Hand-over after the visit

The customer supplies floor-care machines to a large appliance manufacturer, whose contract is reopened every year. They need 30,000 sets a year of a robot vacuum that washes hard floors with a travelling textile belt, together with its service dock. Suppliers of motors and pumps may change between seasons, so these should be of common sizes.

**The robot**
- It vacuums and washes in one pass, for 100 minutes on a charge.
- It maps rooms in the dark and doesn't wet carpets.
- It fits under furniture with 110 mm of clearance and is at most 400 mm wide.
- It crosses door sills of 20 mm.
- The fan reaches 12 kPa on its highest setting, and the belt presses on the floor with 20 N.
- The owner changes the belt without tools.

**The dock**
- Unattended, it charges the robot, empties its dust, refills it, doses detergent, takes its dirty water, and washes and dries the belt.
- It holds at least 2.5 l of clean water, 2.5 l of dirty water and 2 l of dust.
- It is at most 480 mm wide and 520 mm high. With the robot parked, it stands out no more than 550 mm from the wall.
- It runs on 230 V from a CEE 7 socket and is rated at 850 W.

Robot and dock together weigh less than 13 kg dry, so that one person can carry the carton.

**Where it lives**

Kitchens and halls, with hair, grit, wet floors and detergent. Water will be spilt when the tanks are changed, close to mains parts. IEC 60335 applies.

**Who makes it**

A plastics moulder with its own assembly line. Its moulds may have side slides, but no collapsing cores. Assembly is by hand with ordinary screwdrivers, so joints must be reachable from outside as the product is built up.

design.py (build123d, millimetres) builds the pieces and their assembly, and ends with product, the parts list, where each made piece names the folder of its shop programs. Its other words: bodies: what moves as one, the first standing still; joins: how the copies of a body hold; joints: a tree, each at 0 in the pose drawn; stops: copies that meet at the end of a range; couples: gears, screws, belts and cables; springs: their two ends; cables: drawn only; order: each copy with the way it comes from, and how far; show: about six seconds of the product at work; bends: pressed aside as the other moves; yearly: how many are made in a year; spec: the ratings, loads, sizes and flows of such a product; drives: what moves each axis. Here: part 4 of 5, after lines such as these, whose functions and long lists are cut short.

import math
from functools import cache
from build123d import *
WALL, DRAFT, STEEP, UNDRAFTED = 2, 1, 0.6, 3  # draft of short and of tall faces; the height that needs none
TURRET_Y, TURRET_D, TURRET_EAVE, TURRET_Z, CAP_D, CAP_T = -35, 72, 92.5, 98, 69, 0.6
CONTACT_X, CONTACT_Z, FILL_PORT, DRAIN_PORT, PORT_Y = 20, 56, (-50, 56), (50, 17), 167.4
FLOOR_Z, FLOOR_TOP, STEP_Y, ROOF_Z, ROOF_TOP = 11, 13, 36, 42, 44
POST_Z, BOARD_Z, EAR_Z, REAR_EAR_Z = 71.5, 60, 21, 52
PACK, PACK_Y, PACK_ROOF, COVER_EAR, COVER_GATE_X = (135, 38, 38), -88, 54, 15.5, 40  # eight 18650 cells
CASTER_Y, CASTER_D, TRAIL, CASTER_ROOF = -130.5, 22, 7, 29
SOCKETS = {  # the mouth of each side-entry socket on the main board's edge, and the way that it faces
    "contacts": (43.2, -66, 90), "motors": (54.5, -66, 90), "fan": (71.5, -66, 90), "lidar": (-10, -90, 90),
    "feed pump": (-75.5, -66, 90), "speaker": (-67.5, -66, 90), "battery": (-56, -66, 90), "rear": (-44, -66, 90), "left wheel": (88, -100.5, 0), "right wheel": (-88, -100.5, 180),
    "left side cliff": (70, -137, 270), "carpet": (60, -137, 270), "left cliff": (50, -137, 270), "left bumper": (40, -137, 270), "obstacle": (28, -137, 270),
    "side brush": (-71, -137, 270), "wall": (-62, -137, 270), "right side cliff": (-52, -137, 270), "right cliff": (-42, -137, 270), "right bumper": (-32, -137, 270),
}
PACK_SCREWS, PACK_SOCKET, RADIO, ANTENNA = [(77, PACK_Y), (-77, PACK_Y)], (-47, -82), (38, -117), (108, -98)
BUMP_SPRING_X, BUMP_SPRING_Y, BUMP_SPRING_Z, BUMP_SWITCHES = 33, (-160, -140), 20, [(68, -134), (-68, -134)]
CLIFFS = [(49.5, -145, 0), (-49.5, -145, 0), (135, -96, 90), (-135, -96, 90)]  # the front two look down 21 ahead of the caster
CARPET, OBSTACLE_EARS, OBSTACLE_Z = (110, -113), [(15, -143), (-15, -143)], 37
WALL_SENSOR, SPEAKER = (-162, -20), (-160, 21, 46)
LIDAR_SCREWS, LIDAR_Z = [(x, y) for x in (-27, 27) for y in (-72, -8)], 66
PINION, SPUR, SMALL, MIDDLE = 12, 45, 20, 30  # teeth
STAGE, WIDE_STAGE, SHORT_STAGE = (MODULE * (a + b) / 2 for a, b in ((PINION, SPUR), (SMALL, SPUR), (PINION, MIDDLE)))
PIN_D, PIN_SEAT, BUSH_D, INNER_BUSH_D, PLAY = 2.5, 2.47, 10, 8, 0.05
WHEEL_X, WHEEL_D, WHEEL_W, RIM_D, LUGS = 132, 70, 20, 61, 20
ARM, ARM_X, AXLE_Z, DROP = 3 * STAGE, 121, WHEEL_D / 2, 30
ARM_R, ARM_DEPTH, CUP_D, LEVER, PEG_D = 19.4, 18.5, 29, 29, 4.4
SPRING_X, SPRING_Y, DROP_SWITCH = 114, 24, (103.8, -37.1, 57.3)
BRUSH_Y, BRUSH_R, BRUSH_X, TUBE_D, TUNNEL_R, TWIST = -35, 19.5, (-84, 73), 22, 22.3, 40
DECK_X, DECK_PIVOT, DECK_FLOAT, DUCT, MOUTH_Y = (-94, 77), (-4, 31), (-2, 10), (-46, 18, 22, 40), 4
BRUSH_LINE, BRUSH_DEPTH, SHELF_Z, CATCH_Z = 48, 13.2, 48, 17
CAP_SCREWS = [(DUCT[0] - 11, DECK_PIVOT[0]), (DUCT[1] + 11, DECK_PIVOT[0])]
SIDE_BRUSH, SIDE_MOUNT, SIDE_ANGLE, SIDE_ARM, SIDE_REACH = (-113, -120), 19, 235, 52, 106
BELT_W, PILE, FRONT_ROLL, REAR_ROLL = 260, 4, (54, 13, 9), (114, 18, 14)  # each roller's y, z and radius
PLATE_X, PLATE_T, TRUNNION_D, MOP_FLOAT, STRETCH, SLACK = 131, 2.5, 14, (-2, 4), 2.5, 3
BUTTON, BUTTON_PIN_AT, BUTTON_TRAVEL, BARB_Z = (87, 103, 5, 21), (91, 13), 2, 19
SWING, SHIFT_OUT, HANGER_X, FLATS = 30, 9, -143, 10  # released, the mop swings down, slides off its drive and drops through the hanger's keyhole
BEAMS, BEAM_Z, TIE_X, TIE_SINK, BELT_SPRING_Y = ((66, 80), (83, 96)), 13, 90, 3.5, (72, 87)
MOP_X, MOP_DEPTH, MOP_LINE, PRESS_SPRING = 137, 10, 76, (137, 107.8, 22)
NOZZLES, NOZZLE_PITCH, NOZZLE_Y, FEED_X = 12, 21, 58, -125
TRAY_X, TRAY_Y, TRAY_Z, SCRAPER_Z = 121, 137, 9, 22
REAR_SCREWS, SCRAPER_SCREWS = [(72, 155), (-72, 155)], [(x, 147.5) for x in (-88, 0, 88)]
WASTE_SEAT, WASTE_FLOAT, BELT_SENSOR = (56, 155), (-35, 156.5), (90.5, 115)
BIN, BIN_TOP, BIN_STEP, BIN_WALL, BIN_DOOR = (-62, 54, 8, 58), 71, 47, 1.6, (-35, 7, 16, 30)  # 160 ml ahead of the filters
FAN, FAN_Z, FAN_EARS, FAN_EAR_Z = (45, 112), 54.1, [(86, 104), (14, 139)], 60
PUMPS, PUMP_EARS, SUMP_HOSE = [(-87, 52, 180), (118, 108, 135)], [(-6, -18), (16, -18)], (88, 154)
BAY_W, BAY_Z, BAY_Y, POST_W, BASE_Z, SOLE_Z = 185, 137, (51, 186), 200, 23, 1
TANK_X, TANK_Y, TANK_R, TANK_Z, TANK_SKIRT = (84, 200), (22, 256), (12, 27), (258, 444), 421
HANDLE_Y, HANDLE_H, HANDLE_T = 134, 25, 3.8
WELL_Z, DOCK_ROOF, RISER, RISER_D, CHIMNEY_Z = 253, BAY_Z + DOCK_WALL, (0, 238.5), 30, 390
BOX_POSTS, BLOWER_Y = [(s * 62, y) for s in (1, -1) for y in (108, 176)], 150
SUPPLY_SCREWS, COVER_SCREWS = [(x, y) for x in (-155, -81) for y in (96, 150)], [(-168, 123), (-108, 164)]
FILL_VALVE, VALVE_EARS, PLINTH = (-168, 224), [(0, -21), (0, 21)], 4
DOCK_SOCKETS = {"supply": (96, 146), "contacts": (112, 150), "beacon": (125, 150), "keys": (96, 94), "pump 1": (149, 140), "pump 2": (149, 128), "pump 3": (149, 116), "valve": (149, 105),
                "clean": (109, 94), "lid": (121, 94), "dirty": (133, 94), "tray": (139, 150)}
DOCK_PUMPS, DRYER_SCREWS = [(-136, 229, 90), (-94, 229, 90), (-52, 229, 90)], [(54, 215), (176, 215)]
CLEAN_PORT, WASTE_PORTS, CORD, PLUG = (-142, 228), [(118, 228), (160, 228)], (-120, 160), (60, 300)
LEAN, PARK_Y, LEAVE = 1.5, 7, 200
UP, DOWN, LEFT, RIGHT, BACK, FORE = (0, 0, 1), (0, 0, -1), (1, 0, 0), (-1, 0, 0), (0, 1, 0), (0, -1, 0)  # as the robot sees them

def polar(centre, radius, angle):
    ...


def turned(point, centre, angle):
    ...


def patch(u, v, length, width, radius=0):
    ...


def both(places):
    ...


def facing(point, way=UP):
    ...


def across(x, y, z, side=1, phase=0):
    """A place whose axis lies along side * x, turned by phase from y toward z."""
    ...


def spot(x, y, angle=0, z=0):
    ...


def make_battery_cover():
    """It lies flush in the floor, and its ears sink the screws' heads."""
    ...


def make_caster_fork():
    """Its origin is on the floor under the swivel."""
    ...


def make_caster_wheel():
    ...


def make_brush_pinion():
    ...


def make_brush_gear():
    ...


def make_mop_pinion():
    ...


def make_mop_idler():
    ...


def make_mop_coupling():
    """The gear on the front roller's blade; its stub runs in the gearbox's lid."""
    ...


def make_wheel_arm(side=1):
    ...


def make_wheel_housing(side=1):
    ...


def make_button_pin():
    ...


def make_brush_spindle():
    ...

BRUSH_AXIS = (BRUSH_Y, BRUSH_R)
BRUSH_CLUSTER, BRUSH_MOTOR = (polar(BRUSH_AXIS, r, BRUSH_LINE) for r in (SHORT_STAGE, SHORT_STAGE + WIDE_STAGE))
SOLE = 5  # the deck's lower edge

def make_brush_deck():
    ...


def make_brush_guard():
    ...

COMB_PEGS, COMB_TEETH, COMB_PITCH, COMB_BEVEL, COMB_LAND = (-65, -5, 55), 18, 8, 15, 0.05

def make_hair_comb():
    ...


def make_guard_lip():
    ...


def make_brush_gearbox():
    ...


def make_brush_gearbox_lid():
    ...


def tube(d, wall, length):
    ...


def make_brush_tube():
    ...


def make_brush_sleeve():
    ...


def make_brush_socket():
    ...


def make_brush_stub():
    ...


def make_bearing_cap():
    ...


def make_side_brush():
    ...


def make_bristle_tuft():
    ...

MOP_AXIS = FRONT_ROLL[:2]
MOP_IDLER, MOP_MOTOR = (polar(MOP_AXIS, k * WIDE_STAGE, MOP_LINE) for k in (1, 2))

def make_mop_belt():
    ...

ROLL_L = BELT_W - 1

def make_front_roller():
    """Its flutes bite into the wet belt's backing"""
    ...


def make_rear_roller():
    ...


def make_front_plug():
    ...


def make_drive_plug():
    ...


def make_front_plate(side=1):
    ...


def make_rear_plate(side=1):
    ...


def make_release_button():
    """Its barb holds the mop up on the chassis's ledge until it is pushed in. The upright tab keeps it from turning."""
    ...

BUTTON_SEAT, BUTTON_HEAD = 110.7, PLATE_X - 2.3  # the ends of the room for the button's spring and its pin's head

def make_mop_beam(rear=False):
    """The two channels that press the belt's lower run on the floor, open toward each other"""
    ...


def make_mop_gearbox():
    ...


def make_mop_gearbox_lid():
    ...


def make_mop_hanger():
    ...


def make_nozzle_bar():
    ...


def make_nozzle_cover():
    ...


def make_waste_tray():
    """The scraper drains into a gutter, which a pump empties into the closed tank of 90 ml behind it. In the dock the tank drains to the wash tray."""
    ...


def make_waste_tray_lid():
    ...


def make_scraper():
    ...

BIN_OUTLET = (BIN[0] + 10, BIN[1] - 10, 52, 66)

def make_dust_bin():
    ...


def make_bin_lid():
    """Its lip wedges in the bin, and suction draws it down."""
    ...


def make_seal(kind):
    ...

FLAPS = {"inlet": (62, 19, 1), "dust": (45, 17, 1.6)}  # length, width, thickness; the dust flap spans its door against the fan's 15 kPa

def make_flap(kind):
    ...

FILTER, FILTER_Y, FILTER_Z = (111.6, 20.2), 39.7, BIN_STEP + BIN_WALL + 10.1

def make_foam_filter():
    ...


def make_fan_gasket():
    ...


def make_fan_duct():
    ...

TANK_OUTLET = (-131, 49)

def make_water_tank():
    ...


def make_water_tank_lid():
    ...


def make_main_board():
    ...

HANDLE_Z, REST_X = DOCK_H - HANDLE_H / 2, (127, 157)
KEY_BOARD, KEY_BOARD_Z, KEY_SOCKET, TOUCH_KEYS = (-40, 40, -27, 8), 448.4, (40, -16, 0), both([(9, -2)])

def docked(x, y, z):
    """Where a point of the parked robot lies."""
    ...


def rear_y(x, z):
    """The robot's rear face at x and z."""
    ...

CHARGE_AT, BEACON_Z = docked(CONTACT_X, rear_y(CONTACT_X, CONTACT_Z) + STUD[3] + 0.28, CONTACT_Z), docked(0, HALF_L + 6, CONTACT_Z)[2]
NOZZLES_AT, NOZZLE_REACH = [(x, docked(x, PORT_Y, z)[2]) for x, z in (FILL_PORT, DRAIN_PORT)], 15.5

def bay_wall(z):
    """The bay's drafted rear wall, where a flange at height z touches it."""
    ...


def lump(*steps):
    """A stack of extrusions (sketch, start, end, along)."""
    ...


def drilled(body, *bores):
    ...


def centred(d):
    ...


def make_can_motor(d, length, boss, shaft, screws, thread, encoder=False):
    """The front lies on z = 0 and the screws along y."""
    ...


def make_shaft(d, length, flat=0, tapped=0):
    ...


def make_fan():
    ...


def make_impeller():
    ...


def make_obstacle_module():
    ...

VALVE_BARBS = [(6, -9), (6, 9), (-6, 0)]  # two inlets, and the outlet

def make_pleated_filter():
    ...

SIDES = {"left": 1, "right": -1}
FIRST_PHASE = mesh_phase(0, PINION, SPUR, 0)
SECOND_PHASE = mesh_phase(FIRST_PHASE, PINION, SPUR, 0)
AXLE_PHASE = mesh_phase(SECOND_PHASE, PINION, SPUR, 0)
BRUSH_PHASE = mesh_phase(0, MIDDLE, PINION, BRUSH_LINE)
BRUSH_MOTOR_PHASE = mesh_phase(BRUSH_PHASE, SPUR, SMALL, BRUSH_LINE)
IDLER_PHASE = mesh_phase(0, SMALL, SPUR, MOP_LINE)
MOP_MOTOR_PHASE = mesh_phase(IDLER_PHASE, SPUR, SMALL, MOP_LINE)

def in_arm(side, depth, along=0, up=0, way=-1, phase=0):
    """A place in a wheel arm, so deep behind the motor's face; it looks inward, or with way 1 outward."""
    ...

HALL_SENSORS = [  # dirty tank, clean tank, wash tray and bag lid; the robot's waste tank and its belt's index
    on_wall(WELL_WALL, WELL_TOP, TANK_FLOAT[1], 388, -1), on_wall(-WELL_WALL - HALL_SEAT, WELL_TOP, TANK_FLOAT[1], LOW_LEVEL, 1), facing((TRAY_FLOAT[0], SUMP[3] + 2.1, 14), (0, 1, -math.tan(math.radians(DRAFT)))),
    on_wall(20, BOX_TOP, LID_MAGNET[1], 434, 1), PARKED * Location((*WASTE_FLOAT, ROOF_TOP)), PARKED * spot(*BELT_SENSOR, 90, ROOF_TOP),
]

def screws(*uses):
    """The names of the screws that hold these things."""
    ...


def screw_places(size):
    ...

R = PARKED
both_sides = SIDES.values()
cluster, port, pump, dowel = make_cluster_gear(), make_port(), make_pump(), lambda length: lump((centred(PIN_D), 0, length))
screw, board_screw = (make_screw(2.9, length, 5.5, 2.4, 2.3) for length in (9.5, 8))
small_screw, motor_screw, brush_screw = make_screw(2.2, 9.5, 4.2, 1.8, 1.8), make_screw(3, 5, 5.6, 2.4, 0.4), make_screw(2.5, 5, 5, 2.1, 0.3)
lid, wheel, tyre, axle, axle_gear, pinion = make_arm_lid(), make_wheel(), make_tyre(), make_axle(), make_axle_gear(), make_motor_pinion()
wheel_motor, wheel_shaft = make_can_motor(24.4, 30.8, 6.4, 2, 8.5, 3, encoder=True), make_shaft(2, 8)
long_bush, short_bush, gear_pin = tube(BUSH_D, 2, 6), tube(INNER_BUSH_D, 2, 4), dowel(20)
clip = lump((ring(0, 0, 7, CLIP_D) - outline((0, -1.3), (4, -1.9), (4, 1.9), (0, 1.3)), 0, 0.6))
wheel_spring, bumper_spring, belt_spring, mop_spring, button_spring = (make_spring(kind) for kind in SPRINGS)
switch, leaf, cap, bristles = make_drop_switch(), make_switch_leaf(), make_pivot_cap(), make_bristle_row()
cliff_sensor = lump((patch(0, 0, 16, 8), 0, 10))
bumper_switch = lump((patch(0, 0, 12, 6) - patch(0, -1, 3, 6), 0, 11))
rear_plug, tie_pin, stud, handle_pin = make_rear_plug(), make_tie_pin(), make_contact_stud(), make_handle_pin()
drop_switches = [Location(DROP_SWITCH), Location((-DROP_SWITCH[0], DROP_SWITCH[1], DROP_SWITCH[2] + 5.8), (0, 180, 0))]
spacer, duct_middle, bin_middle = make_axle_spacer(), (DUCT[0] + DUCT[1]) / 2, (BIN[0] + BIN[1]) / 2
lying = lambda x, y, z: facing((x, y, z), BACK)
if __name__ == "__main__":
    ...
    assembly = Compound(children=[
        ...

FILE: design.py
        *[R * Location((x, y, FLOOR_TOP)) * bumper_switch for x, y in BUMP_SWITCHES],  # Bumper switch
        *[R * spot(*place, FLOOR_TOP) * cliff_sensor for place in CLIFFS],  # Cliff sensor
        R * Location((*CARPET, FLOOR_TOP)) * lump((centred(16), 0, 12)),  # Carpet sensor-1
        R * Location((*WALL_SENSOR, FLOOR_TOP)) * drilled(lump((patch(0, 0, 8, 24), 0, 46)), ([(-5, 35), (5, 35)], 6, -4, -2, "x")),  # Wall sensor-1
        R * Location((0, 0, OBSTACLE_Z)) * make_obstacle_module(),  # Obstacle module-1
        R * across(SPEAKER[0] - 2, *SPEAKER[1:]) * lump((centred(28), 0, 4.6), (centred(14), 4.6, 6)),  # Speaker-1
        R * Location((*ANTENNA, FLOOR_TOP)) * lump((patch(0, 0, 30, 9, 1), 0, 0.4)),  # Antenna-1
        R * Location((0, 0, BOARD_Z)) * make_main_board(),  # Main board-1
        R * Location((0, PACK_Y, FLOOR_TOP + 0.5)) * lump((patch(0, PACK[2] / 2, *PACK[1:], 9), -PACK[0] / 2, PACK[0] / 2, "x")),  # Battery-1
        R * Location((*PACK_SOCKET, PACK_ROOF)) * lump((patch(0, 0, 14, 8), -2.5, 0), (patch(0, 0, 18, 12, 1), 0, 4)),  # Battery socket-1
        R * Location((0, PACK_Y, FLOOR_Z)) * make_battery_cover(),  # Battery cover-1
        R * Location((0, CASTER_Y, 0)) * make_caster_fork(),  # Caster fork-1
        R * across(0, CASTER_Y + TRAIL, CASTER_D / 2) * make_caster_wheel(),  # Caster wheel-1
        R * across(-9, CASTER_Y + TRAIL, CASTER_D / 2) * dowel(18),  # Caster pin-1
        R * Location((ARM_X, -ARM, AXLE_Z)) * make_wheel_arm(1),  # Left arm-1
        R * Location((-ARM_X, -ARM, AXLE_Z)) * make_wheel_arm(-1),  # Right arm-1
        R * make_wheel_housing(1),  # Left wheel housing-1
        R * make_wheel_housing(-1),  # Right wheel housing-1
        *[R * in_arm(s, ARM_DEPTH) * lid for s in both_sides],  # Arm lid
        *[R * in_arm(s, 0) * wheel_motor for s in both_sides],  # Wheel motor
        *[R * in_arm(s, 0) * wheel_shaft for s in both_sides],  # Wheel motor shaft
        *[R * in_arm(s, 2.6) * pinion for s in both_sides],  # Motor pinion
        *[place * cluster for place in [R * in_arm(s, depth, k * STAGE, phase=phase) for s in both_sides for k, depth, phase in ((1, 3, FIRST_PHASE), (2, 8, SECOND_PHASE))] + [R * across(DECK_X[1] + 12.3, *BRUSH_CLUSTER, -1, BRUSH_PHASE)]],  # Cluster gear
        *[R * in_arm(s, 0, k * STAGE) * gear_pin for s in both_sides for k in (1, 2)],  # Gear pin
        *[R * in_arm(s, 13, ARM, phase=AXLE_PHASE) * axle_gear for s in both_sides],  # Axle gear
        *[R * in_arm(s, 6.2, ARM) * spacer for s in both_sides],  # Axle spacer
        *[R * in_arm(s, 0, ARM) * long_bush for s in both_sides],  # Outer bush
        *[R * in_arm(s, ARM_DEPTH, ARM) * short_bush for s in both_sides],  # Inner bush
        *[R * across(s * (WHEEL_X + WALL), 0, AXLE_Z, s, AXLE_PHASE) * axle for s in both_sides],  # Axle
        *[R * in_arm(s, 17.62, ARM, phase=180) * clip for s in both_sides],  # Axle clip
        *[R * across(s * WHEEL_X, 0, AXLE_Z, s) * wheel for s in both_sides],  # Wheel
        *[R * across(s * WHEEL_X, 0, AXLE_Z, s) * tyre for s in both_sides],  # Tyre
        *[R * lying(s * SPRING_X, PEG_D / 2 - ARM, AXLE_Z + LEVER) * wheel_spring for s in both_sides],  # Wheel spring
        *[R * place * switch for place in drop_switches],  # Drop switch
        *[R * place * leaf for place in drop_switches],  # Switch leaf
        R * make_brush_deck(),  # Brush deck-1
        R * make_brush_guard(),  # Brush guard-1
        R * Location((COMB_PEGS[1], BRUSH_Y + 17.6, SOLE)) * make_hair_comb(),  # Hair comb-1
        R * Location((COMB_PEGS[1], BRUSH_Y + 19, SOLE - 4)) * make_guard_lip(),  # Guard lip-1
        R * lying(duct_middle, MOUTH_Y, DECK_PIVOT[1]) * make_seal("mouth"),  # Mouth seal-1
        *[R * spot(x, y, angle, DECK_PIVOT[1]) * cap for (x, y), angle in zip(CAP_SCREWS, (0, 180))],  # Pivot cap
        R * make_brush_gearbox(),  # Brush gearbox-1
        R * make_brush_gearbox_lid(),  # Brush gearbox lid-1
        R * across(DECK_X[1], *BRUSH_MOTOR, 1, BRUSH_LINE) * make_can_motor(27.7, 37.8, 10, 2.3, 8, 2.5),  # Brush motor-1
        R * across(DECK_X[1], *BRUSH_MOTOR) * make_shaft(2.3, 12),  # Brush motor shaft-1
        R * across(DECK_X[1] + 8, *BRUSH_MOTOR, 1, BRUSH_MOTOR_PHASE) * make_brush_pinion(),  # Brush pinion-1
        R * across(DECK_X[1], *BRUSH_CLUSTER) * dowel(14),  # Brush gear pin-1
        R * across(DECK_X[1] + 2.6, *BRUSH_AXIS) * make_brush_gear(),  # Brush gear-1
        R * across(DECK_X[1] - 6, *BRUSH_AXIS) * tube(BUSH_D, 2, 8),  # Spindle bush-1
        R * across(DECK_X[1] - 6.2, *BRUSH_AXIS, -1) * make_brush_spindle(),  # Brush spindle-1
        R * across(BRUSH_X[0] + 1, *BRUSH_AXIS) * make_brush_tube(),  # Brush tube-1
        R * across(BRUSH_X[0] + 1, *BRUSH_AXIS) * make_brush_sleeve(),  # Brush sleeve-1
        *[R * across(BRUSH_X[0] + 1, *BRUSH_AXIS, 1, phase) * bristles for phase in (0, 180)],  # Bristle row
        R * across(BRUSH_X[1] - 1, *BRUSH_AXIS) * make_brush_socket(),  # Brush socket-1
        R * across(BRUSH_X[0] + 1, *BRUSH_AXIS, -1) * make_brush_stub(),  # Brush stub-1
        R * across(BRUSH_X[0] - 1.5, *BRUSH_AXIS, -1) * tube(5.7, 0.85, 4),  # Bearing inner ring-1
        R * across(BRUSH_X[0] - 1.5, *BRUSH_AXIS, -1) * tube(9, 1.6, 4),  # Bearing outer ring-1
        R * across(BRUSH_X[0] - 1.5, *BRUSH_AXIS, -1) * make_bearing_cap(),  # Bearing cap-1
        R * spot(*SIDE_BRUSH, 90) * facing((0, 0, SIDE_MOUNT), DOWN) * make_can_motor(25, 42, 7, 5, 8.5, 3),  # Side motor-1
        R * spot(*SIDE_BRUSH, SIDE_ANGLE) * facing((0, 0, SIDE_MOUNT), DOWN) * make_shaft(5, 11.4, 4.5, 2.5),  # Side motor shaft-1
        R * spot(*SIDE_BRUSH, SIDE_ANGLE) * make_side_brush(),  # Side brush-1
        R * spot(*SIDE_BRUSH, SIDE_ANGLE) * make_bristle_tuft(),  # Bristle tuft-1
        R * make_mop_belt(),  # Mop belt-1
        R * across(-ROLL_L / 2, *MOP_AXIS) * make_front_roller(),  # Front roller-1
        R * across(-ROLL_L / 2, *REAR_ROLL[:2]) * make_rear_roller(),  # Rear roller-1
        R * across(ROLL_L / 2, *MOP_AXIS) * make_drive_plug(),  # Drive plug-1
        R * across(-ROLL_L / 2, *MOP_AXIS, -1) * make_front_plug(),  # Front plug-1
        *[R * across(s * ROLL_L / 2, *REAR_ROLL[:2], s) * rear_plug for s in both_sides],  # Rear plug
        R * make_mop_beam(),  # Front beam-1
        R * make_mop_beam(rear=True),  # Rear beam-1
        *[R * lying(s * TIE_X, BEAMS[1][1] - TIE_SINK + STRETCH, BEAM_Z) * tie_pin for s in both_sides],  # Tie pin
        *[R * lying(s * TIE_X, BELT_SPRING_Y[0], BEAM_Z) * belt_spring for s in both_sides],  # Belt spring
        R * make_front_plate(1),  # Left front plate-1
        R * make_front_plate(-1),  # Right front plate-1
        R * make_rear_plate(1),  # Left rear plate-1
        R * make_rear_plate(-1),  # Right rear plate-1
        R * make_release_button(),  # Release button-1
        R * across(BUTTON_HEAD, *BUTTON_PIN_AT, -1) * make_button_pin(),  # Button pin-1
        R * across(BUTTON_SEAT, *BUTTON_PIN_AT) * button_spring,  # Button spring-1
        *[R * Location(place) * mop_spring for place in both([PRESS_SPRING])],  # Mop spring
        R * make_mop_hanger(),  # Mop hanger-1
        R * make_mop_gearbox(),  # Mop gearbox-1
        R * make_mop_gearbox_lid(),  # Mop gearbox lid-1
        R * across(MOP_X, *MOP_MOTOR, 1, MOP_LINE) * make_can_motor(25, 51, 7, 4, 8.5, 3),  # Mop motor-1
        R * across(MOP_X, *MOP_MOTOR, 1, MOP_MOTOR_PHASE) * make_shaft(4, 9.5, 3.5),  # Mop motor shaft-1
        R * across(MOP_X + 4.8, *MOP_MOTOR, 1, MOP_MOTOR_PHASE) * make_mop_pinion(),  # Mop pinion-1
        R * across(MOP_X + 3.4, *MOP_IDLER, 1, IDLER_PHASE) * make_mop_idler(),  # Mop idler-1
        R * across(MOP_X, *MOP_IDLER) * dowel(12),  # Idler pin-1
        R * across(MOP_X + 2.2, *MOP_AXIS) * make_mop_coupling(),  # Mop coupling-1
        R * make_nozzle_bar(),  # Nozzle bar-1
        R * make_nozzle_cover(),  # Nozzle cover-1
        R * make_waste_tray(),  # Waste tray-1
        R * make_waste_tray_lid(),  # Waste tray lid-1
        R * Location((0, SCRAPER_SCREWS[0][1], SCRAPER_Z)) * make_scraper(),  # Scraper-1
        R * make_water_tank(),  # Water tank-1
        R * make_water_tank_lid(),  # Water tank lid-1
        *[R * spot(*place, ROOF_TOP) * pump for place in PUMPS],  # Pump
        R * make_dust_bin(),  # Dust bin-1
        R * make_bin_lid(),  # Bin lid-1
        R * lying(duct_middle, BIN[2] + BIN_WALL + 0.4, DECK_PIVOT[1] + 1) * make_flap("inlet"),  # Inlet flap-1
        R * Location((duct_middle, (BIN_DOOR[2] + BIN_DOOR[3]) / 2, FLOOR_TOP - FLAPS["dust"][2])) * make_flap("dust"),  # Dust flap-1
        R * lying(bin_middle, FILTER_Y, FILTER_Z) * lump((patch(0, 0, *FILTER, 1), 0, 1)),  # Mesh filter-1

        R * lying(bin_middle, FILTER_Y + 1, FILTER_Z) * make_foam_filter(),  # Foam filter-1
        R * Location((bin_middle, FILTER_Y + 10.1, FILTER_Z)) * make_pleated_filter(),  # Pleated filter-1
        R * lying(bin_middle, FILTER_Y + 15.2, FILTER_Z) * make_seal("pleats"),  # Filter gasket-1
        R * lying(bin_middle, 57, sum(BIN_OUTLET[2:]) / 2) * make_seal("filter"),  # Filter seal-1
        R * make_fan_duct(),  # Fan duct-1
        R * Location((*FAN, 53)) * make_fan_gasket(),  # Fan gasket-1
        R * Location((*FAN, FAN_Z)) * make_fan(),  # Fan-1
        R * Location((*FAN, FAN_Z)) * make_impeller(),  # Impeller-1
        *[place * screw for place in screw_places("Screw")],  # Screw
        *[place * screw for place in screw_places("Stainless screw")],  # Stainless screw
        *[place * board_screw for place in screw_places("Board screw")],  # Board screw
        *[place * small_screw for place in screw_places("Small screw")],  # Small screw
        *[place * motor_screw for place in screw_places("Motor screw")],  # Motor screw
        *[place * brush_screw for place in screw_places("Brush screw")],  # Brush screw
    ])


# The product

WHITE, GREY, DARK, BLACK = "#f4f4f4 plastic", "#b4b7ba plastic", "#55575a plastic", "#232426 plastic"
MADE = {
    ("ABS V0", WHITE): ["Dock base", "Bay liner", "Dock shell", "Rear cover", "Top deck"],
    ("ABS V0", GREY): ["Channel cover", "Bag box", "Supply cover"],
    ("ABS", WHITE): ["Ramp", "Bag lid", "Detergent lid", "Panel housing", "Dirty tank lid", "Clean tank lid", "Top lid"],
    ("ABS", GREY): ["Wash tray", "Wheel"],
    ("ABS", "chrome"): ["Panel trim"],
    ("ABS", "#2c2e30 plastic"): ["Dirty tank", "Clean tank"],
    ("ABS", DARK): ["Chassis", "Battery cover", "Left wheel housing", "Right wheel housing", "Brush deck", "Brush guard", "Nozzle bar", "Nozzle cover", "Waste tray", "Waste tray lid", "Fan duct"],
    ("ABS", "clear"): ["Dust bin", "Bin lid", "Water tank", "Water tank lid"],
    ("PC-ABS", WHITE): ["Upper shell", "Rear panel", "Bumper", "Bumper strip", "Turret guard"],
    ("PC-ABS", GREY): ["Dirty tank handle", "Clean tank handle"],
    ("PC", "#0c0c0e plastic"): ["Front window", "Side window"],
    ("acrylic", "#fbfbfb plastic"): ["Panel face"],
    ("acrylic", "#d8d9db plastic"): ["Key plate"],
    ("PP", "#e8ecef plastic"): ["Detergent cup"],
    ("PA6-GF30", DARK): ["Left arm", "Right arm", "Arm lid", "Brush gearbox", "Brush gearbox lid", "Mop gearbox", "Mop gearbox lid", "Mop hanger", "Front beam", "Rear beam",
                         "Left front plate", "Right front plate", "Left rear plate", "Right rear plate", "Release button", "Caster fork", "Bearing cap", "Pivot cap", "Brush socket", "Brush stub",
                         "Mop pinion", "Mop idler", "Mop coupling", "Axle gear"],
    ("PA6", "#ece6d2 plastic"): ["Motor pinion", "Brush pinion", "Brush gear", "Caster wheel"],
    ("acetal (POM)", WHITE): ["Cluster gear", "Parking shoe", "Guide roller"],
    ("acetal (POM)", DARK): ["Drive plug", "Front plug", "Rear plug"],
    ("TPE", "#dcdcdc plastic"): ["Side brush"],
    ("silicone", WHITE): ["Keypad"],
    ("TPE", "black rubber"): ["Tyre"],
    ("rubber", "black rubber"): ["Guard lip", "Inlet flap", "Dust flap", "Motor mount", "Port seal"],
    ("rubber", "#d9772b rubber"): ["Brush sleeve"],
    ("foam", "#303234 foam"): ["Mouth seal", "Filter seal", "Filter gasket", "Fan gasket", "Bag gasket", "Tank gasket", "Foam filter", "Motor filter"],
    ("PVC", GREY): ["Riser"],
    ("aluminium 6063-T6", "aluminium"): ["Front roller", "Rear roller", "Brush tube"],
    ("aluminium 5052-H32", "aluminium"): ["Turret cap"],
    ("stainless steel 304", "stainless steel"): ["Scraper", "Hair comb", "Tie pin", "Handle pin", "Button pin", "Axle", "Axle spacer", "Brush spindle", "Belt spring", "Mop spring", "Button spring", "Wheel spring", "Bumper spring"],
    ("brass C260", "nickel"): ["Contact stud"],
    ("FR4", "#1f6b3a plastic"): ["Main board", "Control board", "Key board"],
}


def unit(name, grams, finish=BLACK, material="ABS", **more):
    return {"bought": name, "grams": grams, "finish": finish, "material": material, **more}


def motor(piece, name, grams, screws_at, thread, pitch, **shaft):
    tapped = [{"male": False, "d": thread, "pitch": pitch, "from": [0, s * screws_at, 0], "to": [0, s * screws_at, -4]} for s in (1, -1)]
    return {piece: unit(name, grams, "zinc steel", "steel", threads=tapped), f"{piece} shaft": {"bought": name, "finish": "steel", "material": "steel", **shaft}}


LIDAR, BLOWER = "360 degree triangulation lidar with belt motor, 5 V 2 W", "brushless suction motor with volute and driver, 14.4 V 60 W, 15 kPa"
DROP_UNIT = "subminiature microswitch with leaf, 13 x 6, 3 A"
BOUGHT = {
    "Screw": {"bought": "TAPPING 2.9x9.5"}, "Board screw": {"bought": "TAPPING 2.9x8"},
    "Stainless screw": {"bought": "TAPPING 2.9x9.5", "finish": "stainless steel"}, "Small screw": {"bought": "TAPPING 2.2x9.5", "finish": "stainless steel"},
    "Motor screw": {"bought": "ISO7045 M3x5"}, "Brush screw": {"bought": "ISO7045 M2.5x5"},  # both with a locking patch
    "Gear pin": {"bought": "ISO2338 2.5x20"}, "Brush gear pin": {"bought": "ISO2338 2.5x14"}, "Idler pin": {"bought": "ISO2338 2.5x12"},
    "Bearing inner ring": {"bought": "BEARING 684"}, "Bearing outer ring": {"bought": "BEARING 684"}, "Magnet": {"bought": "MAGNET 6x2"}, "Foot": {"bought": "FOOT 10x3"},
    "Axle clip": {"bought": "DIN6799 3.2"}, "Pin seal": {"bought": "ORING 4x1.5"}, "Caster pin": unit("pin 2.5 x 18, stainless, knurled at one end", 0.7, "stainless steel", "stainless steel 304"),
    "Washer": unit("large washer ISO 7093, 3.2 x 9 x 0.8", 0.35, "zinc steel", "steel"),
    **{piece: unit(f"sintered bronze bush {size}", grams, "bronze", "sintered bronze") for piece, size, grams in (("Outer bush", "6 x 10 x 6", 2), ("Inner bush", "4 x 8 x 4", 1), ("Spindle bush", "6 x 10 x 8", 2.7))},
    **motor("Wheel motor", "brushed DC motor 370, 12 V, 5600 rpm, 8 mN m, with knurled shaft and Hall encoder", 56, 8.5, 3, 0.5),
    **motor("Brush motor", "roller drive motor 28 x 38, brushed, 12 V 12 W, 9500 rpm, with knurled shaft", 75, 8, 2.5, 0.45),
    **motor("Mop motor", "gear motor 25 mm, 12 V 6 W, 75:1, 100 rpm, 0.4 N m", 95, 8.5, 3, 0.5),
    **motor("Side motor", "gear motor 25 mm, 12 V 1.5 W, 50:1, 180 rpm, 0.04 N m", 62, 8.5, 3, 0.5, threads=[{"male": False, "d": 2.5, "pitch": 0.45, "from": [0, 0, 11.4], "to": [0, 0, 6]}]),
    "Lidar base": unit(LIDAR, 85), "Lidar head": unit(LIDAR, 55, "#0c0c0e plastic"),
    "Fan": unit(BLOWER, 135, "#e9e9e4 plastic"), "Impeller": unit(BLOWER, 15, "#e9e9e4 plastic"),
    "Battery": unit("lithium-ion pack 4S2P 18650, 14.4 V 5100 mAh, in a case, with protection, thermistor and keyed contacts", 410, "#2a72c8 plastic"),
    "Battery socket": unit("keyed blade connector, 3 poles, 10 A, with lead", 2, BLACK, "PBT-GF30 V0"),
    "Pump": unit("water pump 12 V 2 W with check valves", 65, GREY), "Dock pump": unit("diaphragm pump for water or air, 20 V 5 W, with check valves", 70, GREY),
    "Obstacle module": unit("obstacle sensor with two line lasers, imager and homing receivers, 5 V", 28),
    "Wall sensor": unit("infrared wall sensor module, 3.3 V", 7), "Cliff sensor": unit("infrared cliff sensor, 3.3 V", 2), "Carpet sensor": unit("ultrasonic carpet sensor 16 mm, 3.3 V", 4),
    "Bumper switch": unit("slotted optical switch, 3.3 V", 1), "Drop switch": unit(DROP_UNIT, 0.5), "Switch leaf": unit(DROP_UNIT, 0.1, "stainless steel", "stainless spring steel 301", flexible=True),
    "Antenna": unit("self-adhesive Wi-Fi antenna 30 x 9 with coaxial lead", 0.2),
    "Speaker": unit("small loudspeaker 28 x 6, 8 ohm, 1 W", 7),
    "Water port": unit("silicone port for a 10 mm hole, with a funnel and a slit valve that the nozzle opens", 0.8, GREY, "silicone"),
    "Mop belt": unit("endless microfibre mop belt 260 x 193, with a waterproof section and an index magnet", 48, "#b9d6ee fabric", "fabric"),  # on carpet it stops with that section down
    "Bristle row": unit("nylon bristle strip 155 long", 2, BLACK, "fabric"),
    "Bristle tuft": unit("nylon bristle tuft 60 long", 0.3, "#dcdcdc plastic", "PA6", flexible=True),
    "Mesh filter": unit("nylon mesh screen 112 x 20", 1, GREY, "PA6"), "Pleated filter": unit("pleated filter H13, 112 x 20 x 10", 7, "#fbfbf6 plastic", "PP"),
    "Dust bag": unit("nonwoven dust bag 3.5 l with collar", 28, "#efede6 fabric", "fabric"),  # drawn as its box holds it, at 2.7 l
    "Suction motor": unit("vacuum motor with fan, 230 V 800 W, with thermal cut-out", 1050, "zinc steel", "steel"),
    "Power board": unit("power supply 230 V to 20 V 2.5 A, with fuse and two relays", 210, "#2f6f45 plastic"),
    "Dryer": unit("PTC fan heater 230 V 80 W with thermostat and thermal fuse", 260, BLACK, "PBT-GF30 V0"),
    "Charge pin": unit("sprung charging contact, 3 A, stroke 4, 1 N", 4, "nickel", "brass"), "Beacon": unit("infrared transceiver module for homing and data, 3.3 to 5 V", 1),
    "Hall sensor": unit("Hall switch module 12 x 8 with lead, 3.3 to 5 V, open drain", 0.6), "Float": unit("level float with magnet, in a cage 18 x 12", 2, WHITE, "PP"),
    "Float valve": unit("float shut-off valve with magnet, in a cage, for a 15 mm pipe", 8, WHITE, "PP"),
    "Fill valve": unit("solenoid water valve 20 V 2 W, normally closed, with two inlet barbs", 45, GREY),
    "Dock nozzle": unit("silicone docking nozzle with a barb", 1, GREY, "silicone"), "Tank seat": unit("silicone tank seat with lip and barb", 2, GREY, "silicone"),
    "Tank valve": unit("silicone tank valve that shuts when it is lifted off its spigot", 3, WHITE, "silicone"), "Valve seat": unit("silicone tank seat with a stiff spigot and barb", 2, GREY, "silicone"),
    "Cord bushing": unit("strain relief bushing, hole 11.1 x 10, round cord 6", 1.2, WHITE, "PA6"),
    "Mains plug": unit("mains plug CEE 7/17, 10 A, with 1.4 m of cord 2 x 0.75", 115, WHITE, "PVC"),
}
PIECES = {**{name: {"folder": name.lower().replace(" ", "_"), "material": material, "finish": finish} for (material, finish), names in MADE.items() for name in names}, **BOUGHT}
PIECES["Port seal"]["flexible"] = True  # a bellows with a wall of 1


def one(*pieces):
    return [piece if piece[-1].isdigit() else f"{piece}-1" for piece in pieces]


def several(piece, count, first=1):
    return [f"{piece}-{k}" for k in range(first, first + count)]


def leaning(way):
    return tuple((Rotation(LEAN, 0, 0) * Location(way)).position)


def joined(how, base, *others):
    return [[*one(other, base), how] for other in others]


def hinge(name, on, at, axis=LEFT, **more):
    return {"name": name, "type": "hinge", "on": on, "moves": name, "at": docked(*at), "axis": leaning(axis), **more}


def slide(name, on, at, axis, end, start=0, **more):
    return {**hinge(name, on, at, axis, **more), "type": "slide", "range": [start, end]}


def stop(joint, at, *copies):
    return {"joint": joint, "at": at, "between": one(*copies)}


def mesh(follows, drive, ratio, *gears):
    return {"follows": follows, "drive": drive, "ratio": -ratio, "between": one(*gears)}


def put(copies, way=UP, travel=100, **more):
    return {"put": [c if c[0] == "@" else one(c)[0] for c in ([copies] if isinstance(copies, str) else copies)], **({"from": way, "travel": travel} if "path" not in more else {}), **more}


def fit(copies, way=UP, travel=100, path=None, **more):
    """A step in the robot, whose axes lean."""
    return put(copies, path=[leaning(move) for move in path], **more) if path else put(copies, leaning(way), travel, **more)


def group(name, *steps):
    return {"group": name, "steps": list(steps)}


def wheel_module(name, s):
    """Bodies, joins, joints, stops, couples, springs and steps of one wheel module."""
    k, arm, housing = (3 - s) // 2, f"{name.title()} arm-1", f"{name.title()} wheel housing-1"
    n = lambda piece: f"{piece}-{k}"
    first, second, pins = f"Cluster gear-{2 * k - 1}", f"Cluster gear-{2 * k}", several("Gear pin", 2, 2 * k - 1)
    out, inward, gears = (s, 0, 0), (-s, 0, 0), s * (ARM_X - 8)
    return {
        "bodies": {f"{name} arm": [arm, n("Arm lid"), n("Wheel motor"), n("Outer bush"), n("Inner bush"), *pins, *screws(f"{name} arm", f"{name} motor")],
                   f"{name} wheel": [n("Wheel"), n("Tyre"), n("Axle"), n("Axle spacer"), n("Axle gear"), n("Axle clip")], f"{name} second gear": [second], f"{name} first gear": [first],
                   f"{name} rotor": [n("Wheel motor shaft"), n("Motor pinion")]},
        "joins": [*joined("press", arm, n("Outer bush"), *pins), *joined("press", n("Arm lid"), n("Inner bush")), *joined("press", n("Axle"), n("Wheel")),
                  *joined("overmould", n("Wheel"), n("Tyre")), *joined("press", n("Wheel motor shaft"), n("Motor pinion")), *joined("glue", housing, n("Drop switch"))],
        "joints": [hinge(f"{name} arm", "robot", (s * WHEEL_X, -ARM, AXLE_Z), RIGHT, range=[0, DROP], holds_by="load", lifted=True),
                   *[hinge(f"{name} {part}", f"{name} arm", (gears, -i * STAGE, AXLE_Z)) for i, part in enumerate(("wheel", "second gear", "first gear", "rotor"))]],
        "stops": [stop(f"{name} arm", at, arm, housing) for at in (0, DROP)],
        "couples": [mesh(f"{name} second gear", f"{name} wheel", SPUR / PINION, second, n("Axle gear")), mesh(f"{name} first gear", f"{name} second gear", SPUR / PINION, first, second),
                    mesh(f"{name} rotor", f"{name} first gear", SPUR / PINION, n("Motor pinion"), first)],
        "springs": [{"copy": n("Wheel spring"), "from": [f"{name} arm", docked(s * SPRING_X, PEG_D / 2 - ARM, AXLE_Z + LEVER)], "to": ["robot", docked(s * SPRING_X, SPRING_Y, AXLE_Z + LEVER)]},
                    {"copy": n("Bumper spring"), "from": ["bumper", docked(s * BUMP_SPRING_X, BUMP_SPRING_Y[0], BUMP_SPRING_Z)], "to": ["robot", docked(s * BUMP_SPRING_X, BUMP_SPRING_Y[1], BUMP_SPRING_Z)]},
                    {"copy": n("Belt spring"), "from": ["mop frame", docked(s * TIE_X, BELT_SPRING_Y[0], BEAM_Z)], "to": ["mop carriage", docked(s * TIE_X, BELT_SPRING_Y[1], BEAM_Z)]},
                    {"copy": n("Mop spring"), "from": ["mop carriage", docked(s * PRESS_SPRING[0], *PRESS_SPRING[1:])], "to": ["robot", docked(s * PRESS_SPRING[0], PRESS_SPRING[1], ROOF_Z)]}],
        "bends": [[n("Switch leaf"), arm]],
        "drives": [{"joint": f"{name} wheel", "by": [n("Wheel motor"), n("Wheel motor shaft")], "rated": 0.3, "peak": 1, "speed": 480}],
        "steps": [group(f"{name} wheel", fit(n("Wheel")), fit(n("Tyre"), out, 30), fit(n("Axle"), out, 50)),
                  group(f"{name} lid", fit(n("Arm lid")), fit(n("Inner bush"), out, 10)),
                  group(f"{name} module", fit(arm), fit(n("Outer bush"), out, 40), fit(pins, inward, 30), fit([n("Wheel motor"), n("Wheel motor shaft")], out, 50), fit(screws(f"{name} motor"), inward, 30),
                        *[fit(gear, inward, 30) for gear in (n("Motor pinion"), first, second)], fit(f"@{name} wheel", out, 50), fit(n("Axle spacer"), inward, 30), fit(n("Axle gear"), inward, 30),
                        fit(n("Axle clip"), path=[(0, 6, 0), (-20 * s, 0, 0)]), fit(f"@{name} lid", inward, 30), fit(screws(f"{name} arm"), inward, 30)),
                  group(f"{name} housing", fit(housing), fit([n("Drop switch"), n("Switch leaf")], DOWN, 60)),
                  fit(f"@{name} module"), fit(f"@{name} housing")],
    }


def dock_tank(name, s):
    """Bodies, joins, joints, stops and steps of one of the dock's tanks."""
    k, (tank, lid, handle) = (3 - s) // 2, one(*[f"{name.title()} tank{part}" for part in ("", " lid", " handle")])
    pins, middle, valves = several("Handle pin", 2, 2 * k - 1), s * sum(TANK_X) / 2, ["Float valve-1"] if s > 0 else ["Tank valve-1", "Float-1"]
    seals = several("Pin seal", 2) * (s > 0)  # the dirty tank holds a vacuum; the clean one breathes past its pins
    return {
        "bodies": {f"{name} tank": [tank, lid, f"Tank gasket-{k}", *valves], f"{name} handle": [handle, *pins, *seals]},
        "joins": [*joined("press", handle, *pins), *joined("glue", lid, f"Tank gasket-{k}"), *joined("press", tank, *valves),
                  *joined("rests", tank, f"Tank gasket-{k}")],  # the gasket is drawn squeezed, as suction draws the dirty tank's lid down; at rest the lid stands 1 higher
        "joints": [{"name": f"{name} tank", "type": "slide", "on": "dock", "moves": f"{name} tank", "at": (middle, HANDLE_Y, TANK_Z[0]), "axis": UP, "range": [0, 200], "loose": True},
                   {"name": f"{name} handle", "type": "hinge", "on": f"{name} tank", "moves": f"{name} handle", "at": (middle, HANDLE_Y, HANDLE_Z), "axis": LEFT, "range": [0, 90], "holds_by": "hand"}],
        "stops": [stop(f"{name} handle", 0, handle, tank), stop(f"{name} handle", 90, handle, lid)],
        "steps": [group(f"{name} lid", put(lid), put(f"Tank gasket-{k}", DOWN, 40)),
                  group(f"{name} tank", put(tank), *[put(v, UP, 200) for v in valves], put(handle, UP, 40), *[put(seal, way, 15) for seal, way in zip(seals, (LEFT, RIGHT))],
                        put(pins[0], (s, 0, 0), 15), put(pins[1], (-s, 0, 0), 15), put(f"@{name} lid", UP, 40)),
                  put(f"@{name} tank", UP, 200)],
    }


MODULES, TANKS = [wheel_module(name, s) for name, s in SIDES.items()], [dock_tank("dirty", 1), dock_tank("clean", -1)]


def gathered(key, parts=MODULES + TANKS):
    return [entry for part in parts for entry in part.get(key, [])]


SENSORS = [*several("Cliff sensor", 4), *several("Bumper switch", 2), *several("Hall sensor", 2, 5), "Carpet sensor", "Wall sensor"]
ROBOT_STEPS = [
    fit("Chassis"), fit([*SENSORS, "Speaker", "Antenna", "Battery socket"]), fit("Tank seat-3", DOWN, 50),
    group("caster", fit("Caster fork"), fit("Caster wheel", DOWN, 30), fit("Caster pin", LEFT, 30)),
    fit("@caster", DOWN, 50), fit("Washer-3"), fit(screws("caster")),
    fit(["Side motor", "Side motor shaft"]), fit(screws("side motor"), DOWN, 30),
    *gathered("steps", MODULES), fit(screws("housings")), fit(several("Wheel spring", 2), UP, 30),
    group("brush cap", fit("Bearing cap"), fit(["Bearing outer ring", "Bearing inner ring"], LEFT, 15)),
    group("roller", fit("Brush tube"), fit("Brush sleeve", LEFT, 170), fit("Bristle row-1", BACK, 30), fit("Bristle row-2", FORE, 30), fit("Brush socket", LEFT, 20), fit("Brush stub", RIGHT, 20), fit("@brush cap", RIGHT, 20)),
    group("brush drive", fit("Brush gearbox"), fit(["Spindle bush", "Brush gear pin"], LEFT, 30), fit(["Brush motor", "Brush motor shaft"], RIGHT, 40), fit(screws("brush motor"), LEFT, 30), fit("Brush spindle", RIGHT, 30),
          *[fit(part, LEFT, 30) for part in ("Brush gear", "Cluster gear-5", "Brush pinion", "Brush gearbox lid", screws("brush gearbox"))]),
    group("guard", fit("Brush guard"), fit("Hair comb", UP, 20), fit("Guard lip", DOWN, 10)),
    group("deck", fit("Brush deck"), fit("@roller", DOWN, 50), fit("@brush drive", LEFT, 60), fit(screws("brush deck")), fit("@guard", DOWN, 30), fit("Mouth seal", BACK, 20)),
    fit("@deck"), fit(several("Pivot cap", 2)), fit(screws("caps")),
    group("nozzles", fit("Nozzle bar"), fit("Nozzle cover", UP, 20)), fit("@nozzles", DOWN, 50), fit(screws("nozzle bar")),
    group("mop drive", fit("Mop gearbox"), fit("Idler pin", LEFT, 30), fit(["Mop motor", "Mop motor shaft"], RIGHT, 30), fit(screws("mop motor"), LEFT, 30),
          *[fit(part, LEFT, 30) for part in ("Mop pinion", "Mop idler", "Mop coupling", "Mop gearbox lid", screws("mop gearbox"))]),
    fit("@mop drive"), fit(screws("mop drive")),
    group("front roll", fit("Front roller"), fit("Drive plug", LEFT, 20), fit("Front plug", RIGHT, 20)),
    group("rear roll", fit("Rear roller"), fit("Rear plug-1", LEFT, 20), fit("Rear plug-2", RIGHT, 20)),
    group("carriage", fit("Rear beam"), fit("Button pin", path=[(-10, 0, 0), (0, -20, 0)]), fit("Left rear plate", LEFT, 20), fit(screws("rear left plate"), LEFT, 20), fit("Release button", LEFT, 20), fit("Button spring", FORE, 20)),
    group("cassette", fit("Front beam"), fit(several("Belt spring", 2), BACK, 30), fit("@carriage", BACK, 30), fit(several("Tie pin", 2), BACK, 40), fit("Left front plate", LEFT, 20), fit(screws("front left plate"), LEFT, 20),
          fit(["@front roll"], RIGHT, 290), fit(["@rear roll"], RIGHT, 290), fit("Mop belt", RIGHT, 280),  # in use it is worked over the right plates with the carriage pushed in
          fit(["Right front plate", "Right rear plate"], RIGHT, 20), fit(screws("front right plate", "rear right plate"), RIGHT, 20)),
    fit("@cassette", path=[(-SHIFT_OUT, 0, 0), (0, 0, -60)]), fit("Mop spring-1", LEFT, 30), fit("Mop spring-2", RIGHT, 30), fit("Mop hanger", RIGHT, 50), fit(screws("hanger"), DOWN, 50),
    group("air duct", fit("Fan duct"), fit("Filter seal", FORE, 20), fit("Fan gasket", UP, 20)), fit("@air duct"), fit(["Fan", "Impeller"]), fit(screws("fan")),
    group("water tank", fit("Water tank"), fit("Water tank lid", UP, 20)), fit("@water tank"), fit(several("Pump", 2)), fit(screws("water")),
    fit("Battery", DOWN, 60), fit("Battery cover", DOWN, 30), fit(screws("battery"), DOWN, 30),
    fit("Obstacle module"), fit(screws("obstacle")),
    group("bumper", fit("Bumper"), fit("Front window", BACK, 30), fit("Bumper strip", DOWN, 30)),
    fit("@bumper", path=[(0, 0, 7), (0, -140, 0)]), fit(several("Bumper spring", 2), path=[(0, 0, 11), (0, 24, 0), (0, 0, 60)]), fit(several("Washer", 2)), fit(screws("bumper")),
    fit("Main board"), fit(screws("board")),
    group("rear panel", fit("Rear panel"), fit([*several("Contact stud", 2), "Water port-1", "Beacon-2"], BACK, 20)), fit("@rear panel", BACK, 30), fit(screws("rear panel")),
    group("shell", fit("Upper shell"), fit("Side window", LEFT, 20)),
    fit("@shell"), fit(screws("shell")), fit(["Lidar base", "Lidar head"]), fit(screws("lidar")),
    group("turret", fit("Turret guard"), fit("Turret cap", UP, 10)), fit("@turret"), fit(screws("turret")), fit("Keypad"),
    group("tray lid", fit("Waste tray lid"), fit("Float-3", DOWN, 20)),
    group("tray", fit("Waste tray"), fit("Water port-2", BACK, 20), fit("Scraper", UP, 30), fit(screws("scraper"), UP, 30), fit("@tray lid", UP, 30)), fit("@tray", DOWN, 50),
    group("side brush", fit("Bristle tuft"), fit("Side brush", (*polar((0, 0), -1, SIDE_ANGLE), 0), 10)), fit("@side brush", DOWN, 20), fit(screws("side brush"), DOWN, 20),
    group("bin", fit("Dust bin"), fit("Dust flap", DOWN, 20), *[fit(part, UP, 60) for part in ("Inlet flap", "Filter gasket", "Pleated filter", "Foam filter", "Mesh filter", "Bin lid")]), fit("@bin"),
    group("lid", fit("Top lid"), fit(several("Magnet", 4), DOWN, 10)), fit("@lid", UP, 40),
]
DOCK_STEPS = [
    put("Dock base"), put(["Channel cover", *several("Foot", 4), "Hall sensor-3"], DOWN, 20), put(["Wash tray", "Port seal"]), put("Float-2"), put("Dryer"), put(screws("dryer")),
    group("liner", put("Bay liner"), put([*several("Charge pin", 2), *several("Dock nozzle", 2), "Beacon"], FORE, 30), put("Parking shoe", DOWN, 30), put(screws("shoe"), UP, 20),
          *[put(parts, DOWN, 20) for parts in (several("Guide roller", 2), several("Washer", 2, 4), screws("guide rollers"))]),
    put("@liner", UP, 130), put(screws("liner"), UP, 130),
    put([*several("Dock pump", 3), "Fill valve", "Riser"]), put(screws("dock pumps")), put(["Power board", "Control board", "Motor mount-1"], UP, 120), put(screws("dock boards")),
    put("Supply cover", UP, 120), put(screws("supply cover")), put("Suction motor", UP, 120), put("Motor mount-2"), put("Bag box", UP, 160), put(screws("bag box"), UP, 200), put("Hall sensor-4", LEFT, 20),
    group("wells", put("Top deck"), put([*several("Tank seat", 2), *several("Valve seat", 2)], UP, 220), put("Hall sensor-1", RIGHT, 20), put("Hall sensor-2", LEFT, 20)), put("@wells", UP, 230),
    group("panel", put("Panel housing"), put("Key board", UP, 20), put("Key plate", UP, 20), put("Panel trim", FORE, 60), put("Panel face", FORE, 20)),
    group("dock shell", put("Dock shell"), put("@panel", FORE, 40), put(screws("panel"), BACK, 30)), put("@dock shell", FORE, 250), put(screws("dock shell"), BACK, 20),  # from behind, with a driver 250 long
    put(screws("sills"), DOWN, 20), put("Rear cover", BACK, 40), put(screws("rear cover"), BACK, 20), put("Cord bushing", BACK, 20), put("Mains plug"), put("Ramp", FORE, 40),
    put("Motor filter", UP, 200), put("Dust bag", UP, 200), group("bag lid", put("Bag lid"), put(["Bag gasket", "Magnet-5"], DOWN, 30)), put("@bag lid", UP, 40),
    group("detergent", put("Detergent cup"), put("Tank valve-2")), put("@detergent"), put("Detergent lid", UP, 20), *gathered("steps", TANKS),
]


# Supply rails
#   Mains 230 V, 4 A: plug, cord, fuse on the power board, under its cover; its relays switch the suction motor (3.5 A) and the dryer (0.35 A).
#   Dock 20 V, 2.5 A: power board to control board; three pumps (0.25 A each) and the fill valve (0.1 A) on low-side switches, charging contacts on a high-side switch (1 A).
#   Dock 5 V, 0.1 A: regulator on the control board; its controller, the beacon, the key board, and the Hall sensors of both tanks, the wash tray and the bag's lid.
#   Charger 16.8 V, 1 A: a BQ24650 between the contacts and the pack, which needs no controller.
#   Battery 14.4 V, 10 A fuse, main switch: fan with its own driver (4.2 A); wheels on DRV8871 bridges, limited to 1.5 A; main brush and mop on DRV8870 bridges, limited to 2 and 0.8 A;
#     side brush and pumps on low-side switches.
#   Robot 5 V, 3 A: step-down converter; lidar, obstacle module and amplifier. Robot 3.3 V, 0.8 A: regulator; controllers, encoders, switches, rear transceiver and small sensors.
# There is no stop button. The controller stops the drives when a wheel drops, an encoder stands still, or the shunt of a brush or of the mop shows a jam.
# The robot homes backward on the beacon and asks for service by infrared. The dock serves it only while the floats and the bag's lid allow; it is double insulated and has no earth.
LEAD, RED, HOSE, FLEX = "black rubber", "#b8281e plastic", "#e4e8ea plastic", "#f4f4f4 plastic"


def cable(d, finish, body, start, *rest):
    """A cable from a point on body to the robot's or the dock's frame. Its two ends carry their directions."""
    frame = "dock" if body == "dock" else "robot"
    points = [Vector(*p[:3]) for p in (start, *rest)]
    ways = [Vector(start[3]), *[(b - a) / (b - a).length ** 2 + (c - b) / (c - b).length ** 2 for a, b, c in zip(points, points[1:], points[2:])], Vector(rest[-1][3])]
    place, turn = (lambda *p: p, tuple) if frame == "dock" else (docked, leaning)
    return {"d": d, "finish": finish, "through": [[frame if k else body, place(*p), turn(tuple(way.normalized()))] for k, (p, way) in enumerate(zip(points, ways))]}


def socket(name, aside=0):
    x, y, angle = SOCKETS[name]
    return *polar((x, y), aside, angle + 90), BOARD_Z + 4, (*polar((0, 0), -1, angle), 0)


def dock_socket(name, aside=0):
    return DOCK_SOCKETS[name][0] + aside, DOCK_SOCKETS[name][1], DOCK_ROOF + 15.6, DOWN


def on_pump(pump, u, v, z, way):
    x, y, angle = pump
    return *turned((x + u, y + v), (x, y), angle), z + (BASE_Z if pump in DOCK_PUMPS else ROOF_TOP), (*turned(way, (0, 0), angle), way[2])


def nozzle_barb(k, way):
    x, z = NOZZLES_AT[k]
    return x, bay_wall(z - 1) + 11, z, way


def valve_barb(k, way):
    return FILL_VALVE[0] + VALVE_BARBS[k][0], FILL_VALVE[1] + VALVE_BARBS[k][1], BASE_Z + 32, way


def hall_lead(k):
    return *(HALL_SENSORS[k] * Location((0, 0, 3))).position, tuple(Plane(HALL_SENSORS[k]).z_dir)


def power_tab(x):
    return SUPPLY_SCREWS[0][0] + x, SUPPLY_SCREWS[-1][1] + 1, DOCK_ROOF + 15


ROBOT_CABLES = [
    cable(3.5, HOSE, "robot", on_pump(PUMPS[0], 25, -6, 18, LEFT), (-122, 58, 58), (FEED_X, NOZZLE_Y, ROOF_Z + 8, DOWN)),  # feed tube
    cable(4, HOSE, "robot", (TANK_OUTLET[0], 74, TANK_OUTLET[1], FORE), (-131, 61, 52), (-127.5, 52.5, 56.5), on_pump(PUMPS[0], 25, 6, 18, RIGHT)),  # tank hose
    cable(4, HOSE, "robot", (*SUMP_HOSE, TRAY_Z + 3, UP), (92, 147, 57), on_pump(PUMPS[1], 25, -6, 18, RIGHT)),  # tray hose
    cable(4, HOSE, "robot", on_pump(PUMPS[1], 25, 6, 18, LEFT), (74, 142, 75), (69, 146, 74.5), (*WASTE_SEAT, ROOF_Z + 14, DOWN)),  # waste tank hose
    cable(3, RED, "robot", (PACK_SOCKET[0], PACK_SOCKET[1] + 6, PACK_ROOF + 2, BACK), (-45, -63, 56.5), (-38, -43.5, 52), (-53, -5.5, 52.5), (-63.5, -42, 67), socket("battery")),  # battery
    cable(3.5, RED, "robot", (*polar(FAN, 35, 275), FAN_Z + 10, FORE), (78, 43, 68), (67, -8, 68), socket("fan")),  # fan
    cable(2.5, LEAD, "robot", (SOCKETS["lidar"][0], TURRET_Y - 24, LIDAR_Z - 3, FORE), socket("lidar")),  # lidar
    cable(2.5, RED, "brush deck", (DECK_X[1] - 40.3, *BRUSH_MOTOR, RIGHT), (22, -20, 47.5), (31.5, -39, 51.5), (43, -47.5, 57.5), (48.5, -55.5, 62), socket("motors", 4)),  # main brush motor
    cable(2.5, RED, "robot", (MOP_X - 53.5, *MOP_MOTOR, RIGHT), (66, 59, 59.5), (59, 20, 69.5), (56, -30, 66.5), socket("motors")),  # mop motor
    cable(2, LEAD, "robot", on_pump(PUMPS[1], -18, 12, 12, BACK), (109, 80, 59), (95, 77, 65), (81, 70, 70), (65.5, 45.5, 72), (60.5, 0, 69.5), (59, -44.5, 65), socket("motors", -4)),  # waste pump
    cable(2.5, LEAD, "robot", on_pump(PUMPS[0], -18, 12, 12, BACK), (-69.5, 19.5, 57), (-74.5, -35, 63), socket("feed pump", 1.5)),  # feed pump
    cable(1.5, RED, "robot", (CONTACT_X, rear_y(CONTACT_X, CONTACT_Z) - 6.75, CONTACT_Z, FORE), (29, 150, 54), (66, 128, 48), (75, 95, 49), (70, 45, 56), (57, -20, 64), socket("contacts", -1)),  # left contact
    cable(1.5, LEAD, "robot", (-CONTACT_X, rear_y(CONTACT_X, CONTACT_Z) - 6.75, CONTACT_Z, FORE), (43, 145, 51), (71, 124, 49), (68, 72, 53), (62, -40, 70), socket("contacts", 1)),  # right contact
    cable(1.5, LEAD, "robot", (0, rear_y(0, CONTACT_Z - 5.5) - 6.8, CONTACT_Z, FORE), (48, 142, 46), (72, 120, 46), (76, 82, 49), (45, 4, 59), (5, 5, 61), (-34, -1, 51), socket("rear")),  # rear transceiver
    cable(1.2, LEAD, "robot", (WASTE_FLOAT[0] + 6, WASTE_FLOAT[1], ROOF_TOP + 1.5, LEFT), (74, 120, 48), (78, 80, 49), (46, 4, 61), (4, 6, 63), (-35, -1, 62), socket("rear", 1.5)),  # level sensor of the waste tank
    cable(1.2, LEAD, "robot", (BELT_SENSOR[0] - 4, BELT_SENSOR[1], ROOF_TOP + 1.5, RIGHT), (69, 38, 60.5), (58, 12, 68), (0.5, 2.5, 55), (-40.5, -24.5, 55), socket("rear", -1.5)),  # index sensor of the belt
    cable(1.5, LEAD, "robot", (SPEAKER[0], SPEAKER[1], SPEAKER[2] + 14, UP), (-159, 23, 68), (-145.5, 39, 72.5), (-131, 45, 70.5), (-102.5, 37, 68.5), (-93, 27, 68), (-82.5, 4.5, 67), (-72.5, -25, 66), (-68.5, -48, 64.5), socket("speaker")),  # speaker
    cable(3, RED, "left arm", ((ARM_X + 32.9), -ARM, AXLE_Z + 11.2, UP), (154, -63.5, 59.5), (151.5, -79.5, 71), (140.5, -94.5, 72), (103.5, -100.5, 65), socket("left wheel")),  # left wheel motor and encoder
    cable(3, RED, "right arm", (-(ARM_X + 32.9), -ARM, AXLE_Z + 11.2, UP), (-154, -63.5, 59.5), (-151.5, -79.5, 71.5), (-141, -94.5, 72.5), (-104, -100.5, 65), socket("right wheel")),  # right wheel motor and encoder
    cable(1.5, LEAD, "robot", ((DROP_SWITCH[0] - 5), DROP_SWITCH[1] + 4, DROP_SWITCH[2] + 2.9, RIGHT), (86, -38, 61), (98, -74.5, 65.5), (98, -77, 65.5), socket("left wheel", 5)),  # left drop switch
    cable(1.5, LEAD, "robot", (-(DROP_SWITCH[0] - 5), DROP_SWITCH[1] + 4, DROP_SWITCH[2] + 2.9, LEFT), (-85, -46.5, 63), (-95.5, -70.5, 65.5), (-97.5, -79.5, 65.5), socket("right wheel", -5)),  # right drop switch
    cable(2, LEAD, "robot", (SOCKETS["obstacle"][0], -154, OBSTACLE_Z + 19, UP), (28, -151, 62.5), socket("obstacle")),  # obstacle module
    cable(2, RED, "robot", (SIDE_BRUSH[0], SIDE_BRUSH[1] - 5, SIDE_MOUNT + 43.3, FORE), (-103.5, -138.5, 66), (-86, -152.5, 64.5), (-74, -146.5, 64), socket("side brush")),  # side brush motor
    cable(2, LEAD, "robot", (*WALL_SENSOR, FLOOR_TOP + 46, UP), (-161.5, -34.5, 71.5), (-159, -62, 68), (-150.5, -88, 67), (-125.5, -123, 70), (-95, -149.5, 70), (-67.5, -151, 65), socket("wall")),  # wall sensor
    cable(2, LEAD, "robot", (*CLIFFS[2][:2], FLOOR_TOP + 10, UP), (129.5, -103.5, 45), (106, -142.5, 58.5), (79, -151, 62), socket("left side cliff")),  # left side cliff sensor
    cable(2, LEAD, "robot", (*CARPET, FLOOR_TOP + 12, UP), (108.5, -118, 42), (89, -151, 57.5), (66.5, -151.5, 62.5), socket("carpet")),  # carpet sensor
    cable(2, LEAD, "robot", (CLIFFS[0][0] + 8, CLIFFS[0][1], FLOOR_TOP + 8, LEFT), (67, -158, 55), socket("left cliff")),  # left cliff sensor
    cable(1.5, LEAD, "robot", (BUMP_SWITCHES[0][0], BUMP_SWITCHES[0][1] + 2, FLOOR_TOP + 11, UP), (64.5, -137, 39), (55.5, -145.5, 51.5), (41.5, -143.5, 63), socket("left bumper")),  # left bumper switch
    cable(2, LEAD, "robot", (*CLIFFS[3][:2], FLOOR_TOP + 10, UP), (-101, -113, 48), (-93, -139, 49), socket("right side cliff")),  # right side cliff sensor
    cable(2, LEAD, "robot", (CLIFFS[1][0] - 8, CLIFFS[1][1], FLOOR_TOP + 8, RIGHT), (-67, -158, 51), socket("right cliff")),  # right cliff sensor
    cable(1.5, LEAD, "robot", (BUMP_SWITCHES[1][0], BUMP_SWITCHES[1][1] + 2, FLOOR_TOP + 11, UP), (-63.5, -136, 38.5), (-48.5, -145.5, 51.5), (-33.5, -143.5, 63), socket("right bumper")),  # right bumper switch
    cable(1.1, LEAD, "robot", (*ANTENNA, FLOOR_TOP + 0.4, UP), (105.5, -102, 39.5), (96, -108, 64.5), (81, -109, 70), (58, -109.5, 72), (RADIO[0] + 6, RADIO[1] + 7, BOARD_Z + 4.8, RIGHT)),  # antenna
]
DOCK_CABLES = [
    cable(6, FLEX, "dock", (PLUG[0] - 42, PLUG[1], 18.4, RIGHT), (-50, 300, 11), (-107, 303, 37), (-120, 301, 117), (-120, 272, 159), (-120, 251, 160), (-121, 197, 161), (*power_tab(35), FORE)),  # mains cord
    cable(4, LEAD, "dock", (*power_tab(58), BACK), (-84, 178, 188), (-47, 151, 191), (-28, BLOWER_Y, DOCK_ROOF + 46, LEFT)),  # suction motor
    cable(4, LEAD, "dock", (*power_tab(21), BACK), (-125, 180, 149), (-106, 197, 140), (-68, 211, 125), (-22, 217, 107), (30, 218, 91), (77, 217, BASE_Z + PLINTH + 56, LEFT)),  # dryer
    cable(3.5, RED, "dock", (SUPPLY_SCREWS[0][0] + 44, SUPPLY_SCREWS[0][1] - 0.5, DOCK_ROOF + 14, FORE), (-110, 85, 155), (-96, 74.5, 161), (-76.5, 79, 176.5), (4, 81.5, 175.5), (60.5, 136.5, 177), (86, 140, 175.5), (94.5, 145, 166), dock_socket("supply")),  # 20 V and relay coils
    cable(2, LEAD, "dock", (*KEY_SOCKET[:2], KEY_BOARD_Z + 2.4, LEFT), (52, -18, 440), (39, -22, 403), (7, -14, 379), (1, -3, 368), (0, 6, 359), (4, 22, 340), (70, 51, 231), (98, 89, 181), dock_socket("keys")),  # key board
    cable(2, LEAD, "dock", (0, BAY_Y[1] + 7, BEACON_Z, BACK), (9, 214, 100), (40, 202, 138), (79, 176, 174), (104, 162, 179), dock_socket("beacon")),  # beacon
    cable(1.5, RED, "dock", (CONTACT_X, CHARGE_AT[1] + 18, CHARGE_AT[2], BACK), (29, 215, 101), (63, 203, 151), (105, 161, 168), dock_socket("contacts", 1.25)),  # left charging contact
    cable(1.5, LEAD, "dock", (-CONTACT_X, CHARGE_AT[1] + 18, CHARGE_AT[2], BACK), (-12, 212, 95), (26, 198, 144), (59, 188, 170), (98, 161, 177), dock_socket("contacts", -1.25)),  # right charging contact
    cable(2, LEAD, "dock", on_pump(DOCK_PUMPS[0], -18, 0, 24, UP), (-112, 213, 89), (-52, 215, 127), (-9, 210, 138), (51, 196, 156), (107, 170, 173), (132, 158, 178), dock_socket("pump 1")),  # pump 1

    cable(2, LEAD, "dock", on_pump(DOCK_PUMPS[1], -18, 0, 24, UP), (-77, 211, 82), (-38, 210, 113), (22, 205, 139), (71, 190, 156), (117, 157, 174), (135, 141, 175), dock_socket("pump 2")),  # pump 2
    cable(2, LEAD, "dock", on_pump(DOCK_PUMPS[2], -18, 0, 24, UP), (-49, 209, 63), (-38, 203, 82), (-17, 197, 108), (25, 200, 137), (107, 198, 161), (140, 163, 190), (148, 127, 184), (149, 118, 169), dock_socket("pump 3")),  # pump 3
    cable(2, LEAD, "dock", (FILL_VALVE[0] + 12, FILL_VALVE[1] - 10, BASE_Z + 18, LEFT), (-140, 214, 50), (-123, 213, 92), (-80, 206, 125), (-17, 191, 143), (52, 165, 153), (110, 131, 170), (143, 109, 170), dock_socket("valve")),  # fill valve
    cable(1.5, LEAD, "dock", hall_lead(0), (58, 237, 378), (58, 238, 343), (72, 222, 278), (81, 189, 231), (105, 151, 210), (127, 106, 182), dock_socket("dirty")),  # level sensor of the dirty tank
    cable(1.5, LEAD, "dock", hall_lead(1), (-46, 231, 252), (-10, 211, 212), (24, 180, 195), (74, 133, 191), (101, 103, 177), dock_socket("clean")),  # level sensor of the clean tank
